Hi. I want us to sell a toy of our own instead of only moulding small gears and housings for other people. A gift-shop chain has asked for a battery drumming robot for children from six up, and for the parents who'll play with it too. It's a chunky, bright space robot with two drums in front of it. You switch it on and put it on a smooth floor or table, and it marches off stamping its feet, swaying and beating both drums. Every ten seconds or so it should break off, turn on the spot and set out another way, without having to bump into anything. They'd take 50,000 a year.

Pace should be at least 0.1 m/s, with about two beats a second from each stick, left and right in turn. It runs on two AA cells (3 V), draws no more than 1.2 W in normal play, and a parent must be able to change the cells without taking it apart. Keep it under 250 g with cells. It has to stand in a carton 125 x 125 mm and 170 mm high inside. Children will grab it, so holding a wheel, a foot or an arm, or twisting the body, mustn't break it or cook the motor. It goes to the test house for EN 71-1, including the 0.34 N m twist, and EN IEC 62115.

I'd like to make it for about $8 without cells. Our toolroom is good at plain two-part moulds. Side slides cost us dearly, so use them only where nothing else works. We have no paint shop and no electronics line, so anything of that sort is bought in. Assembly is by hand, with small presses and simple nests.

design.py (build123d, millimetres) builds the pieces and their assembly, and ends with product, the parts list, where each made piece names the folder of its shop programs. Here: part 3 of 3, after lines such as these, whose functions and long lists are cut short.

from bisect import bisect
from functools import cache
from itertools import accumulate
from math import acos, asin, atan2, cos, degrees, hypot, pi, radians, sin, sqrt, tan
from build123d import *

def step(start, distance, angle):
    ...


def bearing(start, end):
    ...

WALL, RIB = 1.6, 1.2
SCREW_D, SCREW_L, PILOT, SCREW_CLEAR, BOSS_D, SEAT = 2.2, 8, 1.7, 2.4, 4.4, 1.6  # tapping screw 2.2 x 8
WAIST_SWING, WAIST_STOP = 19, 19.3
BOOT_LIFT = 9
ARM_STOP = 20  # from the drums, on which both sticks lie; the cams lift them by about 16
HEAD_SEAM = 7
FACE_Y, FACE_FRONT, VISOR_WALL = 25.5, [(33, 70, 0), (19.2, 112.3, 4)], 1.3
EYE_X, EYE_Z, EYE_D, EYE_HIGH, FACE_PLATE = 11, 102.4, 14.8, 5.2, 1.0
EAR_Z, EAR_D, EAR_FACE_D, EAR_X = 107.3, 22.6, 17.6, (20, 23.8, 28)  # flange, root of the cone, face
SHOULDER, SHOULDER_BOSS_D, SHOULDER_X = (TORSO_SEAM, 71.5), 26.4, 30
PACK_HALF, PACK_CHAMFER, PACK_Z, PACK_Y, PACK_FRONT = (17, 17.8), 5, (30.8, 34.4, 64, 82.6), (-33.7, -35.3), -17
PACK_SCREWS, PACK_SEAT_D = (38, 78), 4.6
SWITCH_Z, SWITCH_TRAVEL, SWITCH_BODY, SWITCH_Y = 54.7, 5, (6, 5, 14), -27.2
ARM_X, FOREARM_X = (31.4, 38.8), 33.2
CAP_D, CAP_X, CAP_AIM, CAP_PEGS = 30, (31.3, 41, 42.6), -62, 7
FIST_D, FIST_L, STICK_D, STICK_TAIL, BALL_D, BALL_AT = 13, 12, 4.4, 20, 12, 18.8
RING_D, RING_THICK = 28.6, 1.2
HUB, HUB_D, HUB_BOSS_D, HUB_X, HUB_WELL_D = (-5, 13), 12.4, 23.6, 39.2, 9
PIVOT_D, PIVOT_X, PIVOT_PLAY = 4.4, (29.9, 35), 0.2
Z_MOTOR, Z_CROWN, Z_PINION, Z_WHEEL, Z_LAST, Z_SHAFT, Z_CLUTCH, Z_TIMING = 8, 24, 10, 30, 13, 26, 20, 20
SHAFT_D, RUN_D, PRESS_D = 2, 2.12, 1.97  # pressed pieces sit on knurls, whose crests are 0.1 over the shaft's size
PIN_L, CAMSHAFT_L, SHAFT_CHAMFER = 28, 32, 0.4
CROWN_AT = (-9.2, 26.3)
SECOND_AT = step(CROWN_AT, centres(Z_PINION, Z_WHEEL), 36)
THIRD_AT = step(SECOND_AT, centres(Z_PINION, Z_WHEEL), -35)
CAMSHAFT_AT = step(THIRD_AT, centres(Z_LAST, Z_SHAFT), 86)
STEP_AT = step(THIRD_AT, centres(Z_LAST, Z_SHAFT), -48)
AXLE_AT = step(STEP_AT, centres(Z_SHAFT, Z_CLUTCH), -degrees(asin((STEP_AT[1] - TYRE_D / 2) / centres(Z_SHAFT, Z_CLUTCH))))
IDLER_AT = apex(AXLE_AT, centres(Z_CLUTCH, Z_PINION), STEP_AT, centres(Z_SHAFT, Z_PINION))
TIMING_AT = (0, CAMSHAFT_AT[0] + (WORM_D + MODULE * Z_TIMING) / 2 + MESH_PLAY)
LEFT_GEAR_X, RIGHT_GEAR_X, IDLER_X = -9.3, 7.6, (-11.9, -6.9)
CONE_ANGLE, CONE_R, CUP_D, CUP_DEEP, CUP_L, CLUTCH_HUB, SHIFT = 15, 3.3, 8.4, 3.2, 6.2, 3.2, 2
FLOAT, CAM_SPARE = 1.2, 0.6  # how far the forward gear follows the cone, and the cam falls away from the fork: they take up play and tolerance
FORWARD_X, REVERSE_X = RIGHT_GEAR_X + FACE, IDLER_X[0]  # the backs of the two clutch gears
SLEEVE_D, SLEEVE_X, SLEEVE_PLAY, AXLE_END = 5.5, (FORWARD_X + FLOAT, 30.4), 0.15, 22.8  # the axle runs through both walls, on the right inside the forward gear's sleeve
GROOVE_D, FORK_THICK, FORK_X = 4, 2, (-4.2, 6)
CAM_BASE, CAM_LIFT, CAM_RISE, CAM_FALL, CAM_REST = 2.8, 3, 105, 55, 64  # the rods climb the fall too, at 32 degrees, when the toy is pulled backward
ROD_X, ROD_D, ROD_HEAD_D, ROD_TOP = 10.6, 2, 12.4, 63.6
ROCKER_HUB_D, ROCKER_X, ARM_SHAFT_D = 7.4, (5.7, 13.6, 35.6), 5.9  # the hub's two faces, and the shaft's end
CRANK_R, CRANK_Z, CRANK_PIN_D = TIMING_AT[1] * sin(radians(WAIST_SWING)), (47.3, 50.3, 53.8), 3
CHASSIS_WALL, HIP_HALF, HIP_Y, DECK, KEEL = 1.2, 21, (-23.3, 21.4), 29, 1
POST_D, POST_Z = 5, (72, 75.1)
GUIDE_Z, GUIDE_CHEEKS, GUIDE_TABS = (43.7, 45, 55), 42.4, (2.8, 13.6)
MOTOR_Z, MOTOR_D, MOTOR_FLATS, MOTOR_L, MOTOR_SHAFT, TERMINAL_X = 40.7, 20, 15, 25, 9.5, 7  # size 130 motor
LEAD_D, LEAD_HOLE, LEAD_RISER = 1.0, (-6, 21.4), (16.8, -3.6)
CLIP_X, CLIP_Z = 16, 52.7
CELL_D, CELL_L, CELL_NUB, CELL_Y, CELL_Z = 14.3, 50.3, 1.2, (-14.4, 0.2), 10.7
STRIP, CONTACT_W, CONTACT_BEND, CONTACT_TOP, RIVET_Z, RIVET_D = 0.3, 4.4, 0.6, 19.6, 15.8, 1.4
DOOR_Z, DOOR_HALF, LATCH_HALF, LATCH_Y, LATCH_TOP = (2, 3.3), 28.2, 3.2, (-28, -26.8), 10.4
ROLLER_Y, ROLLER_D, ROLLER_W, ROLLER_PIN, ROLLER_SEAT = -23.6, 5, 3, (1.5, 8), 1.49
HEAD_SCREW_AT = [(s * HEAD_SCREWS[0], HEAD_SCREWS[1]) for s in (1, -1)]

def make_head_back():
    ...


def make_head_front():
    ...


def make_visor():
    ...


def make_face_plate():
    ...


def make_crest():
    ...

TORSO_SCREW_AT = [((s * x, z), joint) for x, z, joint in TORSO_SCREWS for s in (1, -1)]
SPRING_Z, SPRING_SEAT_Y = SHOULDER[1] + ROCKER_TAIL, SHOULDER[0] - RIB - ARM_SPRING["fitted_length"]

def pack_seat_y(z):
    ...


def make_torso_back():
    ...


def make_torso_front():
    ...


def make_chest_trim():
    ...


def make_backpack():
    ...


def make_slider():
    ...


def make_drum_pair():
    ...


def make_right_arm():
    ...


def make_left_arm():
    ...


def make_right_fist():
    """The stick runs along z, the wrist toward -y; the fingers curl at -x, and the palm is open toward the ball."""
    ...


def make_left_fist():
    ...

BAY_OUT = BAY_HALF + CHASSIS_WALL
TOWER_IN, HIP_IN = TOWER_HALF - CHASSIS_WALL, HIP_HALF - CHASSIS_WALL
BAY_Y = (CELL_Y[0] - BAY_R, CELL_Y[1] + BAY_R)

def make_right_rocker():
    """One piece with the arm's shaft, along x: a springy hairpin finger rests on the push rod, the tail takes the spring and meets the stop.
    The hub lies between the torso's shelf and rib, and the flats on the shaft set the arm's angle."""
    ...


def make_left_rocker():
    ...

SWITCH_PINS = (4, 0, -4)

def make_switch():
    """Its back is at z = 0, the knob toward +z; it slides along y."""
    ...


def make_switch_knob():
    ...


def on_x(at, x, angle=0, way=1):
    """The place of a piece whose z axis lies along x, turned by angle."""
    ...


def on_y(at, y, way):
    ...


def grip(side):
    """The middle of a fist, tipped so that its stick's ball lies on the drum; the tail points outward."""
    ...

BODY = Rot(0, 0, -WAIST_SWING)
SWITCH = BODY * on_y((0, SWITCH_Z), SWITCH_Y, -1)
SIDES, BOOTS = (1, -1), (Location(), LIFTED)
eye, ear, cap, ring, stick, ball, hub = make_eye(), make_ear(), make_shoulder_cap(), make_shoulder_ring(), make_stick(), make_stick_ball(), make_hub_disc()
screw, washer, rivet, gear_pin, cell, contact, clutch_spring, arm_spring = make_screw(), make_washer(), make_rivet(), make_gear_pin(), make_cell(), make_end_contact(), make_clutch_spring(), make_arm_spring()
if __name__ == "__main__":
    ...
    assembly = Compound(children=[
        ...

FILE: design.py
        BODY * make_torso_front(),  # Torso front-1
        BODY * make_torso_back(),  # Torso back-1
        *[BODY * on_y(at, joint - 1 - SEAT, -1) * screw for at, joint in TORSO_SCREW_AT],  # Screw
        BODY * make_chest_trim(),  # Chest trim-1
        BODY * make_drum_pair(),  # Drum pair-1
        BODY * make_backpack(),  # Backpack-1
        *[BODY * on_y((0, z), pack_seat_y(z), 1) * screw for z in PACK_SCREWS],  # Screw
        SWITCH * make_switch(),  # Switch-1
        SWITCH * Pos(0, SWITCH_TRAVEL / 2, 0) * make_switch_knob(),  # Switch knob-1
        SWITCH * Pos(0, SWITCH_TRAVEL / 2, SWITCH_BODY[1] + 0.1) * make_slider(),  # Slider-1
        BODY * make_head_front(),  # Head front-1
        BODY * make_head_back(),  # Head back-1
        *[BODY * on_y(at, HEAD_SEAM - 1 - SEAT, -1) * screw for at in HEAD_SCREW_AT],  # Screw
        BODY * make_crest(),  # Crest-1
        BODY * make_visor(),  # Visor-1
        BODY * on_y((0, EYE_Z), FACE_Y + 0.02, 1) * make_face_plate(),  # Face plate-1
        *[BODY * on_y((s * EYE_X, EYE_Z), FACE_Y + 0.04 + FACE_PLATE, 1) * eye for s in SIDES],  # Eye
        *[BODY * on_x((HEAD_SEAM, EAR_Z), s * EAR_X[0], 90 - s * 90, s) * ear for s in SIDES],  # Ear
        BODY * Pos(0, *SHOULDER) * make_right_rocker(),  # Right rocker-1
        BODY * Pos(0, *SHOULDER) * make_left_rocker(),  # Left rocker-1
        *[BODY * on_y((s * ROD_X, SPRING_Z), SPRING_SEAT_Y, 1) * arm_spring for s in SIDES],  # Arm spring
        *[BODY * on_x(SHOULDER, s * (ARM_X[0] - RING_THICK / 2 - 0.1), 0, s) * ring for s in SIDES],  # Shoulder ring
        BODY * Pos(0, *SHOULDER) * make_right_arm(),  # Right arm-1
        BODY * Pos(0, *SHOULDER) * make_left_arm(),  # Left arm-1
        *[BODY * on_x(SHOULDER, s * CAP_X[0], CAP_AIM, s) * cap for s in SIDES],  # Shoulder cap
        BODY * grip(1) * Rot(0, -90, 0) * make_right_fist(),  # Right fist-1
        BODY * grip(-1) * Rot(0, -90, 0) * make_left_fist(),  # Left fist-1
        *[BODY * grip(s) * Rot(0, 0, 90 - s * 90) * stick for s in SIDES],  # Stick
        *[BODY * grip(s) * Pos(-s * BALL_AT, 0, 0) * Rot(0, s * 90, 0) * ball for s in SIDES],  # Stick ball
        on_x(AXLE_AT, SLEEVE_X[1] + RIB) * screw,  # Screw-14
        BODY * on_x(SHOULDER, ROCKER_X[2] + RIB) * screw,  # Screw-15
        BODY * on_x(SHOULDER, -ROCKER_X[2] - RIB, 0, -1) * screw,  # Screw-16
    ])

    BLUE, CREAM, ORANGE, YELLOW, DARK, WHITE = (f"{c} plastic" for c in ("#0a9fd6", "#ebe2c4", "#f4481c", "#fbb014", "#2a3340", "#f2f0e8"))
    ACETAL, NYLON = "acetal (POM)", "PA6"
    made = {
        ("ABS", BLUE): ["Head front", "Head back", "Torso front", "Torso back", "Shoulder cap", "Right fist", "Left fist", "Right boot", "Left boot"],
        ("ABS", CREAM): ["Ear", "Backpack", "Right arm", "Left arm", "Right toe", "Left toe"],
        ("ABS", ORANGE): ["Slider", "Stick", "Stick ball"],
        ("ABS", YELLOW): ["Drum pair", "Hub disc"],
        ("ABS", DARK): ["Right chassis", "Left chassis", "Rod guide", "Contact cover", "Face plate", "Wheel", "Keyed wheel"],
        ("ABS", "black plastic"): ["Battery door"],
        ("ABS", "chrome"): ["Crest", "Chest trim", "Shoulder ring"],
        ("PS", "clear"): ["Visor"],
        ("PS", "#d9741a plastic"): ["Eye"],
        (ACETAL, WHITE): ["Second gear", "Third gear", "Forward gear", "Waist crank", "Detent wheel", "Arm cam", "Right rocker", "Left rocker", "Step eccentric", "Roller", "Reverse gear"],
        (NYLON, WHITE): ["Crown gear", "Slip collar", "Second pinion", "Shaft gear", "Idler", "Clutch cone", "Timing wheel", "Push rod"],
        (ACETAL, "#e8c23a plastic"): ["Shift fork"],
        ("rubber NR", "black rubber"): ["Tyre"],
        ("brass C360", "brass"): ["Motor pinion", "Worm"],
        ("cold-heading steel C10C", "nickel"): ["Slip shaft", "Camshaft", "Step shaft", "Axle", "Shift rail", "Timing shaft", "Roller pin"],
        ("stainless steel 304", "stainless steel"): ["Clutch spring", "Sleeve spring", "Arm spring"],
        ("phosphor bronze", "nickel"): ["End contact"],
    }
    pieces = {name: {"folder": name.lower().replace(" ", "_"), "material": material, "finish": finish} for (material, finish), names in made.items() for name in names}
    pieces["End contact"]["flexible"] = True
    MOTOR_RPM = 6500
    MOTOR_NAME, SWITCH_NAME = f"brushed DC motor, size 130, 3 V 0.4 A, {MOTOR_RPM} rpm, knurled shaft", "slide switch SPDT 6 V 1 A, 5 mm travel"
    pieces |= {
        "Screw": {"bought": f"TAPPING {SCREW_D}x{SCREW_L}"},
        "Washer": {"bought": "ISO7089 M2.5"},
        "Rivet": {"bought": f"RIVET {RIVET_D}x{CHASSIS_WALL + STRIP}"},
        "Gear pin": {"bought": f"ISO2338 {SHAFT_D}x{PIN_L}"},
        "Cell": {"bought": "CELL AA", "grams": 23},
        "Motor": {"bought": MOTOR_NAME, "material": "steel", "finish": "zinc steel", "grams": 11},
        "Motor rotor": {"bought": MOTOR_NAME, "material": "steel", "finish": "steel", "grams": 6},
        "Capacitor": {"bought": "ceramic disc capacitor 100 nF 50 V", "material": "ceramic", "finish": "#c8742a plastic", "grams": 0.2},
        "Fuse": {"bought": "resettable PTC fuse, radial, 60 V, hold 0.5 A, trip 1 A", "material": "epoxy", "finish": "#d8b830 plastic", "grams": 0.3},
        "Switch": {"bought": SWITCH_NAME, "material": "steel", "finish": "black plastic", "grams": 1.2},
        "Switch knob": {"bought": SWITCH_NAME, "material": "PA6", "finish": "black plastic", "grams": 0.1},
    }

    X, Z = [1, 0, 0], [0, 0, 1]
    LEFT, RIGHT, UP, DOWN = [-1, 0, 0], X, Z, [0, 0, -1]
    body = lambda *p: list((BODY * Pos(*p)).position)
    way = lambda frame, *v: list((frame * Pos(*v)).position - frame.position)
    ACROSS, AHEAD, BEHIND = body(1, 0, 0), body(0, 1, 0), body(0, -1, 0)
    copies = lambda name, *numbers: [f"{name}-{k}" for k in numbers]
    one = lambda *names: [f"{name}-1" for name in names]
    arm_of = lambda k, Hand: [*one(f"{Hand} arm", f"{Hand} fist", f"{Hand} rocker"), f"Screw-{14 + k}", *(f"{name}-{k}" for name in ("Shoulder ring", "Shoulder cap", "Stick", "Stick ball"))]
    shaft = lambda name, at, x=0: {"name": name, "type": "hinge", "on": "chassis", "moves": name, "at": [x, *at], "axis": X}
    geared = lambda follows, drive, ratio, *between: {"follows": follows, "drive": drive, "ratio": ratio, "between": list(between)}
    put = lambda names, source=None, travel=30, **more: {"put": [names] if isinstance(names, str) else names, **({"from": source, "travel": travel} if source else {}), **more}
    group = lambda name, *steps: {"group": name, "steps": list(steps)}
    toward = lambda start, end: [0, *step((0, 0), 1, bearing(start, end))]
    HANDS = [(1, 1, "right", "Right"), (2, -1, "left", "Left")]
    CRANK_PIN = step(TIMING_AT, CRANK_R, -WAIST_SWING)

    def lead(finish, *points):
        return {"d": LEAD_D, "finish": finish, "through": [[on, body(*p) if on == "torso" else list(p), way(BODY, *v) if on == "torso" else list(v)] for on, p, v in points]}

    def from_pole(k):
        """From the tab of the minus (k = -1) or plus (1) contact, under the cover."""
        y = CELL_Y[k > 0]
        return [("chassis", (-BAY_OUT - 0.8, y, CONTACT_TOP - 1), UP), ("chassis", (-25.5, y - 2.4 * k, LEAD_HOLE[1]), (1, -k * abs(y - LEAD_HOLE[0]) / 6, 0))]

    def through_hip(k):
        return [("chassis", (-20.4, LEAD_HOLE[0] + 0.6 * k, LEAD_HOLE[1]), X), ("chassis", (-LEAD_RISER[0], LEAD_RISER[1] - 1 + 0.7 * k, DECK - 1), UP), ("chassis", (-LEAD_RISER[0] + 0.6, LEAD_RISER[1] - 1 + 0.7 * k, 35), UP)]

    def to_motor(s):
        return [("chassis", (s * 14.2, CROWN_AT[0], 55), UP), ("chassis", (s * 14.8, CROWN_AT[0], 65.1), UP), ("chassis", (s * 11.8, CROWN_AT[0], 68.1), (-s, 0, 0)), ("chassis", (s * (TERMINAL_X + 0.2), CROWN_AT[0], 68.1), (-s, 0, 0))]

    def from_switch(z, s):
        """Through its fork, and on in a loop that leaves slack for the waist."""
        return [("torso", (0, SWITCH_Y + 2.5, SWITCH_Z + z), (0, 1, 0)), ("torso", (s * 4, -21.7, SWITCH_Z + z), (s, 0, 0)), ("torso", (s * CLIP_X, -21.7, CLIP_Z), (s, 0, 0)),
                ("torso", (s * 23, -11, CLIP_Z - s * 4), (0, 1, 0))]

    product = {
        "name": "Battery drumming toy robot",
        "yearly": 50000,
        "pieces": pieces,
        "bodies": {
            "chassis": one("Right chassis", "Left chassis"),
            "motor": one("Motor rotor", "Motor pinion"),
            "crown": one("Crown gear"),
            "second gear": one("Slip shaft", "Second gear", "Slip collar", "Second pinion", "Clutch spring"),  # the gear clicks over the collar when the drive is held
            "third gear": one("Third gear"),
            "camshaft": [*one("Camshaft", "Shaft gear", "Worm"), *copies("Arm cam", 1, 2)],
            "step shaft": ["Step shaft-1", *copies("Shaft gear", 2, 3), *copies("Step eccentric", 1, 2)],
            "idler": one("Idler"),
            "reverse gear": one("Reverse gear"),
            "right wheel": [*one("Forward gear", "Keyed wheel", "Tyre"), "Screw-14"],
            "left wheel": [*one("Axle", "Clutch cone", "Wheel"), "Tyre-2"],
            "roller": one("Roller"),
            "timing": one("Timing shaft", "Timing wheel", "Detent wheel", "Waist crank"),  # the crank slips on the detent wheel when forced
            "fork": one("Shift fork", "Shift rail"),
            "torso": [*one("Torso front", "Torso back", "Chest trim", "Drum pair", "Backpack", "Switch", "Head front", "Head back", "Crest", "Visor", "Face plate"),
                      *copies("Eye", 1, 2), *copies("Ear", 1, 2), *copies("Arm spring", 1, 2), *copies("Screw", *range(6, 14))],
            "switch": one("Switch knob", "Slider"),
            **{f"{hand} rod": [f"Push rod-{k}"] for k, _, hand, _ in HANDS},
            **{f"{hand} arm": arm_of(k, Hand) for k, _, hand, Hand in HANDS},
            **{f"{hand} boot": [f"{Hand} boot-1", f"{Hand} toe-1", f"Hub disc-{k}"] for k, _, hand, Hand in HANDS},
        },
        "joins": [
            *([a, b, "press"] for a, b in [("Motor pinion-1", "Motor rotor-1"), ("Roller pin-1", "Battery door-1"), ("Slider-1", "Switch knob-1"), ("Shift fork-1", "Shift rail-1"), ("Tyre-1", "Keyed wheel-1"), ("Tyre-2", "Wheel-1"),
                                           ("Slip collar-1", "Slip shaft-1"), ("Second pinion-1", "Slip shaft-1"), ("Clutch cone-1", "Axle-1"), ("Wheel-1", "Axle-1"), ("Timing wheel-1", "Timing shaft-1"), ("Detent wheel-1", "Timing shaft-1")]),
            *([a, "Camshaft-1", "press"] for a in [*one("Shaft gear", "Worm"), *copies("Arm cam", 1, 2)]),
            *([a, "Step shaft-1", "press"] for a in [*copies("Shaft gear", 2, 3), *copies("Step eccentric", 1, 2)]),
            *([a, "Head front-1", "glue"] for a in [*one("Crest", "Visor", "Face plate"), *copies("Ear", 1, 2)]),
            *([a, "Torso front-1", "glue"] for a in one("Chest trim", "Drum pair")),
            ["Capacitor-1", "Motor-1", "solder"], *(["Fuse-1", tab, "solder"] for tab in copies("End contact", 1, 2)), ["Contact cover-1", "Left chassis-1", "glue"],
            *(["Battery door-1", half, "snap"] for half in one("Right chassis", "Left chassis")),
            *(join for k, _, _, Hand in HANDS for join in [
                [f"Eye-{k}", "Face plate-1", "glue"], [f"{Hand} toe-1", f"{Hand} boot-1", "glue"], [f"Hub disc-{k}", f"{Hand} boot-1", "press"],
                [f"Shoulder cap-{k}", f"{Hand} arm-1", "glue"], [f"{Hand} fist-1", f"{Hand} arm-1", "glue"],
                [f"Stick-{k}", f"{Hand} fist-1", "glue"], [f"Stick ball-{k}", f"Stick-{k}", "glue"]]),
        ],

        "joints": [
            {"name": "motor", "type": "hinge", "on": "chassis", "moves": "motor", "at": [0, CROWN_AT[0], MOTOR_Z], "axis": Z},
            shaft("crown", CROWN_AT), shaft("second gear", SECOND_AT), shaft("third gear", THIRD_AT), shaft("camshaft", CAMSHAFT_AT), shaft("step shaft", STEP_AT),
            shaft("idler", IDLER_AT, LEFT_GEAR_X), shaft("reverse gear", AXLE_AT, REVERSE_X), shaft("roller", (ROLLER_Y, ROLLER_D / 2)),
            {"name": "timing", "type": "hinge", "on": "chassis", "moves": "timing", "at": [*TIMING_AT, GUIDE_Z[0]], "axis": Z},
            {"name": "fork", "type": "slide", "on": "chassis", "moves": "fork", "at": [0, *IDLER_AT], "axis": X, "range": [-SHIFT, 0]},
            # The fork shifts the axle; the forward gear follows its cone until the right wheel meets the chassis
            *({**shaft(f"{hand} wheel", AXLE_AT, s * HIP_HALF), "type": "turn-slide", "range": {"slide": [-far, 0]}} for (_, s, hand, _), far in zip(HANDS, (FLOAT, SHIFT))),
            {"name": "waist", "type": "hinge", "on": "chassis", "moves": "torso", "at": [0, 0, POST_Z[0]], "axis": Z, "range": [0, 2 * WAIST_SWING]},
            {"name": "switch", "type": "slide", "on": "torso", "moves": "switch", "at": body(0, PACK_Y[1], SWITCH_Z), "axis": DOWN, "range": [0, SWITCH_TRAVEL]},
            # Rods and boots have the ranges that their cams give; by hand they lift further, until they meet rockers and body
            *({"name": f"{hand} rod", "type": "slide", "on": "chassis", "moves": f"{hand} rod", "at": [s * ROD_X, CAMSHAFT_AT[0], GUIDE_Z[1]], "axis": Z, "range": [0, CAM_LIFT]} for _, s, hand, _ in HANDS),
            *({"name": f"{hand} shoulder", "type": "hinge", "on": "torso", "moves": f"{hand} arm", "at": body(s * SHOULDER_X, *SHOULDER), "axis": ACROSS, "range": [0, ARM_STOP]} for _, s, hand, _ in HANDS),
            {**shaft("right boot", HUB, PIVOT_X[1]), "range": [0, BOOT_LIFT]},
            {**shaft("left boot", HUB, -PIVOT_X[1]), "range": [-BOOT_LIFT, 0]},
        ],
        "stops": [{"joint": f"{hand} shoulder", "at": 0, "between": [f"Stick ball-{k}", "Drum pair-1"]} for k, _, hand, _ in HANDS]
        + [{"joint": f"{hand} shoulder", "at": ARM_STOP, "between": [f"{Hand} rocker-1", "Torso back-1"]} for _, _, hand, Hand in HANDS]
        + [{"joint": "waist", "at": end, "between": ["Torso back-1", half]} for end, half in ((0, "Left chassis-1"), (2 * WAIST_SWING, "Right chassis-1"))]
        + [{"joint": "switch", "at": end, "between": ["Switch knob-1", "Switch-1"]} for end in (0, SWITCH_TRAVEL)],
        "couples": [
            geared("crown", "motor", -Z_MOTOR / Z_CROWN, "Crown gear-1", "Motor pinion-1"),
            geared("second gear", "crown", -Z_PINION / Z_WHEEL, "Second gear-1", "Crown gear-1"),
            geared("third gear", "second gear", -Z_PINION / Z_WHEEL, "Third gear-1", "Second pinion-1"),
            geared("camshaft", "third gear", -Z_LAST / Z_SHAFT, "Shaft gear-1", "Third gear-1"),
            geared("step shaft", "third gear", -Z_LAST / Z_SHAFT, "Shaft gear-2", "Third gear-1"),
            geared("right wheel.turn", "step shaft", -Z_SHAFT / Z_CLUTCH, "Forward gear-1", "Shaft gear-3"),
            {**geared("left wheel.turn", "right wheel.turn", 1, "Clutch cone-1", "Forward gear-1"), "friction": True},
            geared("left wheel.slide", "fork", 1, "Clutch cone-1", "Shift fork-1"),
            geared("idler", "step shaft", -Z_SHAFT / Z_PINION, "Idler-1", "Shaft gear-2"),
            geared("reverse gear", "idler", -Z_PINION / Z_CLUTCH, "Reverse gear-1", "Idler-1"),
            geared("timing", "camshaft", -1 / Z_TIMING, "Timing wheel-1", "Worm-1"),
        ],
        "loops": [{"type": "slot", "between": ["torso", "timing"], "at": [*CRANK_PIN, CRANK_Z[2] - 1.5], "axis": Z, "along": AHEAD}],
        "followers": [
            {"joint": "fork", "between": ["Shift fork-1", "Timing wheel-1"], "toward": -1},
            {"joint": "right wheel.slide", "between": ["Forward gear-1", "Clutch cone-1"], "toward": -1},
            *({"joint": f"{hand} rod", "between": [f"Push rod-{k}", f"Arm cam-{k}"], "toward": -1} for k, _, hand, _ in HANDS),
            *({"joint": f"{hand} shoulder", "between": [f"{Hand} rocker-1", f"Push rod-{k}"], "toward": -1} for k, _, hand, Hand in HANDS),
            *({"joint": f"{hand} boot", "between": [f"{Hand} boot-1", f"Step eccentric-{k}"], "toward": -1} for k, _, hand, Hand in HANDS),
        ],
        "springs": [
            {"copy": "Sleeve spring-1", "from": ["chassis", [HIP_IN, *AXLE_AT]], "to": ["right wheel", [SLEEVE_X[0], *AXLE_AT]]},
            {"copy": "Clutch spring-2", "from": ["chassis", [TOWER_IN, *IDLER_AT]], "to": ["fork", [FORK_X[1], *IDLER_AT]]},
            *({"copy": f"Arm spring-{k}", "from": ["torso", body(s * ROD_X, SPRING_SEAT_Y, SPRING_Z)], "to": [f"{hand} arm", body(s * ROD_X, SHOULDER[0] - RIB, SPRING_Z)]} for k, s, hand, _ in HANDS),
        ],
        "rolls": {"along": [0, 1, 0], "wheels": [["right wheel.turn", "Tyre-1"], ["left wheel.turn", "Tyre-2"], ["roller", "Roller-1"]], "driven_by": "right wheel.turn"},
        "drives": [{"joint": "motor", "by": one("Motor", "Motor rotor"), "rated": 0.0008, "peak": 0.003, "speed": MOTOR_RPM * 6}],
        # One rail: 3 V from two AA cells in series, in 28 AWG leads; 0.25 to 0.4 A running, 0.5 A while the slip clutch clicks. The fuse is for a short, which draws 3 A.
        # Plus contact -> red lead -> switch -> red lead -> motor -> black lead -> minus contact; the fuse joins the cells, so that it lies in every loop. The switch is the only stop.
        "cables": [
            lead("red plastic", *from_switch(SWITCH_PINS[2], -1), *[(on, p, [-c for c in v]) for on, p, v in (from_pole(1) + through_hip(1))[::-1]]),
            lead("red plastic", *from_switch(SWITCH_PINS[1], 1), ("chassis", (18.5, -3, 47), (-1, 0, 0)), *to_motor(1)),
            lead("black plastic", *from_pole(-1), *through_hip(-1), *to_motor(-1)),
        ],
        "order": [
            # The left half lies in a nest, open side up, and all goes in from above. The two springs that would lift their shafts come last, and the right half shuts them in
            group("chassis",
                  put("Left chassis-1"),
                  put(copies("End contact", 3, 4), DOWN, 20),
                  put(copies("Rivet", 3, 4), LEFT, 6),
                  put("Reverse gear-1", path=[[0, -1.3, 0], [30, 0, 0]]),
                  put("Idler-1", RIGHT, 20),
                  put("Gear pin-1", RIGHT, 32),
                  group("motor", put(one("Motor", "Motor rotor")), put("Motor pinion-1", DOWN, 8), put("Capacitor-1", UP, 5)),
                  put("@motor", RIGHT, 30),
                  put("Crown gear-1", RIGHT, 26),
                  group("step shaft", put("Step shaft-1"), put("Shaft gear-2", LEFT, 20)),
                  put("@step shaft", RIGHT, 45),
                  # Four shafts whose wheels overlap are pressed up outside, laid in mesh in a comb that holds each by its shaft, and lowered together
                  group("third", put("Gear pin-2"), put("Third gear-1", LEFT, 15)),
                  group("slip", put("Slip shaft-1"), put("Slip collar-1", RIGHT, 10), put("Second gear-1", LEFT, 25), put("Clutch spring-1", LEFT, 20), put("Second pinion-1", LEFT, 14)),
                  group("crank", put("Waist crank-1"), put("Detent wheel-1", UP, 5)),
                  group("timing", put("Timing shaft-1"), put("Timing wheel-1", DOWN, 14), put("Rod guide-1", UP, 20), put("@crank", UP, 6)),
                  group("train", put("Camshaft-1"), put("Worm-1", LEFT, 22), put("Shaft gear-1", LEFT, 12), put("Arm cam-1", RIGHT, 10), put("Arm cam-2", LEFT, 10),
                        put("@third", toward(CAMSHAFT_AT, THIRD_AT), 10), put("@slip", toward(THIRD_AT, SECOND_AT), 12), put("@timing", [0, 1, 0], 15)),
                  put("@train", RIGHT, 50),
                  group("fork", put("Shift rail-1"), put("Shift fork-1", RIGHT, 25)),
                  group("clutch", put("Axle-1"), put("Clutch cone-1", RIGHT, 32), put("@fork", toward(AXLE_AT, IDLER_AT), 10)),
                  put("@clutch", RIGHT, 60),
                  put("Shaft gear-3", RIGHT, 20),  # the step shaft's other end stands on the nest
                  put("Forward gear-1", RIGHT, 25),
                  put(["Clutch spring-2", "Sleeve spring-1"], RIGHT, 25),
                  group("right half", put("Right chassis-1"), put(copies("End contact", 1, 2), DOWN, 20), put(copies("Rivet", 1, 2), RIGHT, 6), put("Fuse-1", RIGHT, 12)),
                  put("@right half", RIGHT, 45),
                  put(copies("Screw", 1, 2, 3), LEFT, 30),
                  put(copies("Push rod", 1, 2), UP, 30),
                  *(put(f"Step eccentric-{k}", [s, 0, 0], 8) for k, s, _, _ in HANDS),
                  group("left wheel", put("Wheel-1"), put("Tyre-2", LEFT, 8)),
                  put("@left wheel", LEFT, 10),  # against an anvil pin in the sleeve
                  group("right wheel", put("Keyed wheel-1"), put("Tyre-1", RIGHT, 10)),
                  put("@right wheel", RIGHT, 10),
                  put("Screw-14", RIGHT, 12),
                  put("Contact cover-1", LEFT, 15),
                  *(move for k, s, hand, Hand in HANDS for move in [
                      group(f"{hand} boot", put(f"{Hand} boot-1"), put(f"{Hand} toe-1", [-s, 0, 0], 40)),
                      put(f"@{hand} boot", [s, 0, 0], 40),
                      put(f"Washer-{k}", [s, 0, 0], 10),
                      put(f"Screw-{3 + k}", [s, 0, 0], 12),
                      put(f"Hub disc-{k}", [s, 0, 0], 6)])),
            group("head", put("Head front-1"), put("Crest-1", AHEAD, 15), put("Face plate-1", AHEAD, 15), put(copies("Eye", 1, 2), AHEAD, 12), put("Visor-1", AHEAD, 20),
                  put(copies("Ear", 1, 2), BEHIND, 20), put("Head back-1", BEHIND, 30), put(copies("Screw", 12, 13), BEHIND, 30)),
            # The front shell lies face down in a nest that holds the rockers by their flats, and all goes in from above
            put("Torso front-1"),
            put("Chest trim-1", AHEAD, 20),
            put("Drum pair-1", AHEAD, 15),
            put(one("Right rocker", "Left rocker"), BEHIND, 30),
            put("@head", BEHIND, 50),
            put("@chassis", BEHIND, 90),
            group("back", put("Torso back-1"), put(one("Switch", "Switch knob"), BEHIND, 10), put("Slider-1", BEHIND, 6), put("Backpack-1", BEHIND, 25), put(copies("Screw", 10, 11), AHEAD, 30), put(copies("Arm spring", 1, 2), AHEAD, 20)),
            put("@back", BEHIND, 45),
            put(copies("Screw", 6, 7, 8, 9), BEHIND, 40),
            *(move for k, s, hand, Hand in HANDS for move in [
                put(f"Shoulder ring-{k}", body(s, 0, 0), 10),
                group(f"{hand} fist", put(f"{Hand} fist-1"), put(f"Stick-{k}", way(BODY * grip(s), s, 0, 0), 30), put(f"Stick ball-{k}", way(BODY * grip(s), -s, 0, 0), 10)),
                group(f"{hand} arm", put(f"{Hand} arm-1"), put(f"@{hand} fist", way(BODY * grip(s), 0, 1, 0), 12)),
                put(f"@{hand} arm", body(s, 0, 0), 15),
                put(f"Screw-{14 + k}", body(s, 0, 0), 12),
                put(f"Shoulder cap-{k}", body(s, 0, 0), 12)]),
            put(copies("Cell", 1, 2), DOWN, 20),
            group("door", put("Battery door-1"), put("Roller-1", DOWN, 8), put("Roller pin-1", RIGHT, 35)),
            put("@door", path=[[0, -3, -0.6], [0, 0, -15]], turn={"at": [0, BAY_Y[1] + CHASSIS_WALL, DOOR_Z[0] + 0.3], "axis": X, "angle": 12}),
        ],
        "show": [
            {"move": {"switch": SWITCH_TRAVEL}, "seconds": 0.5},
            {"move": {"motor": MOTOR_RPM * 6 * 5}, "seconds": 5, "steady": True},
        ],
        "spec": {"size": [None, None, 152], "grams": 216, "volts": 3, "watts": 1.2},
    }
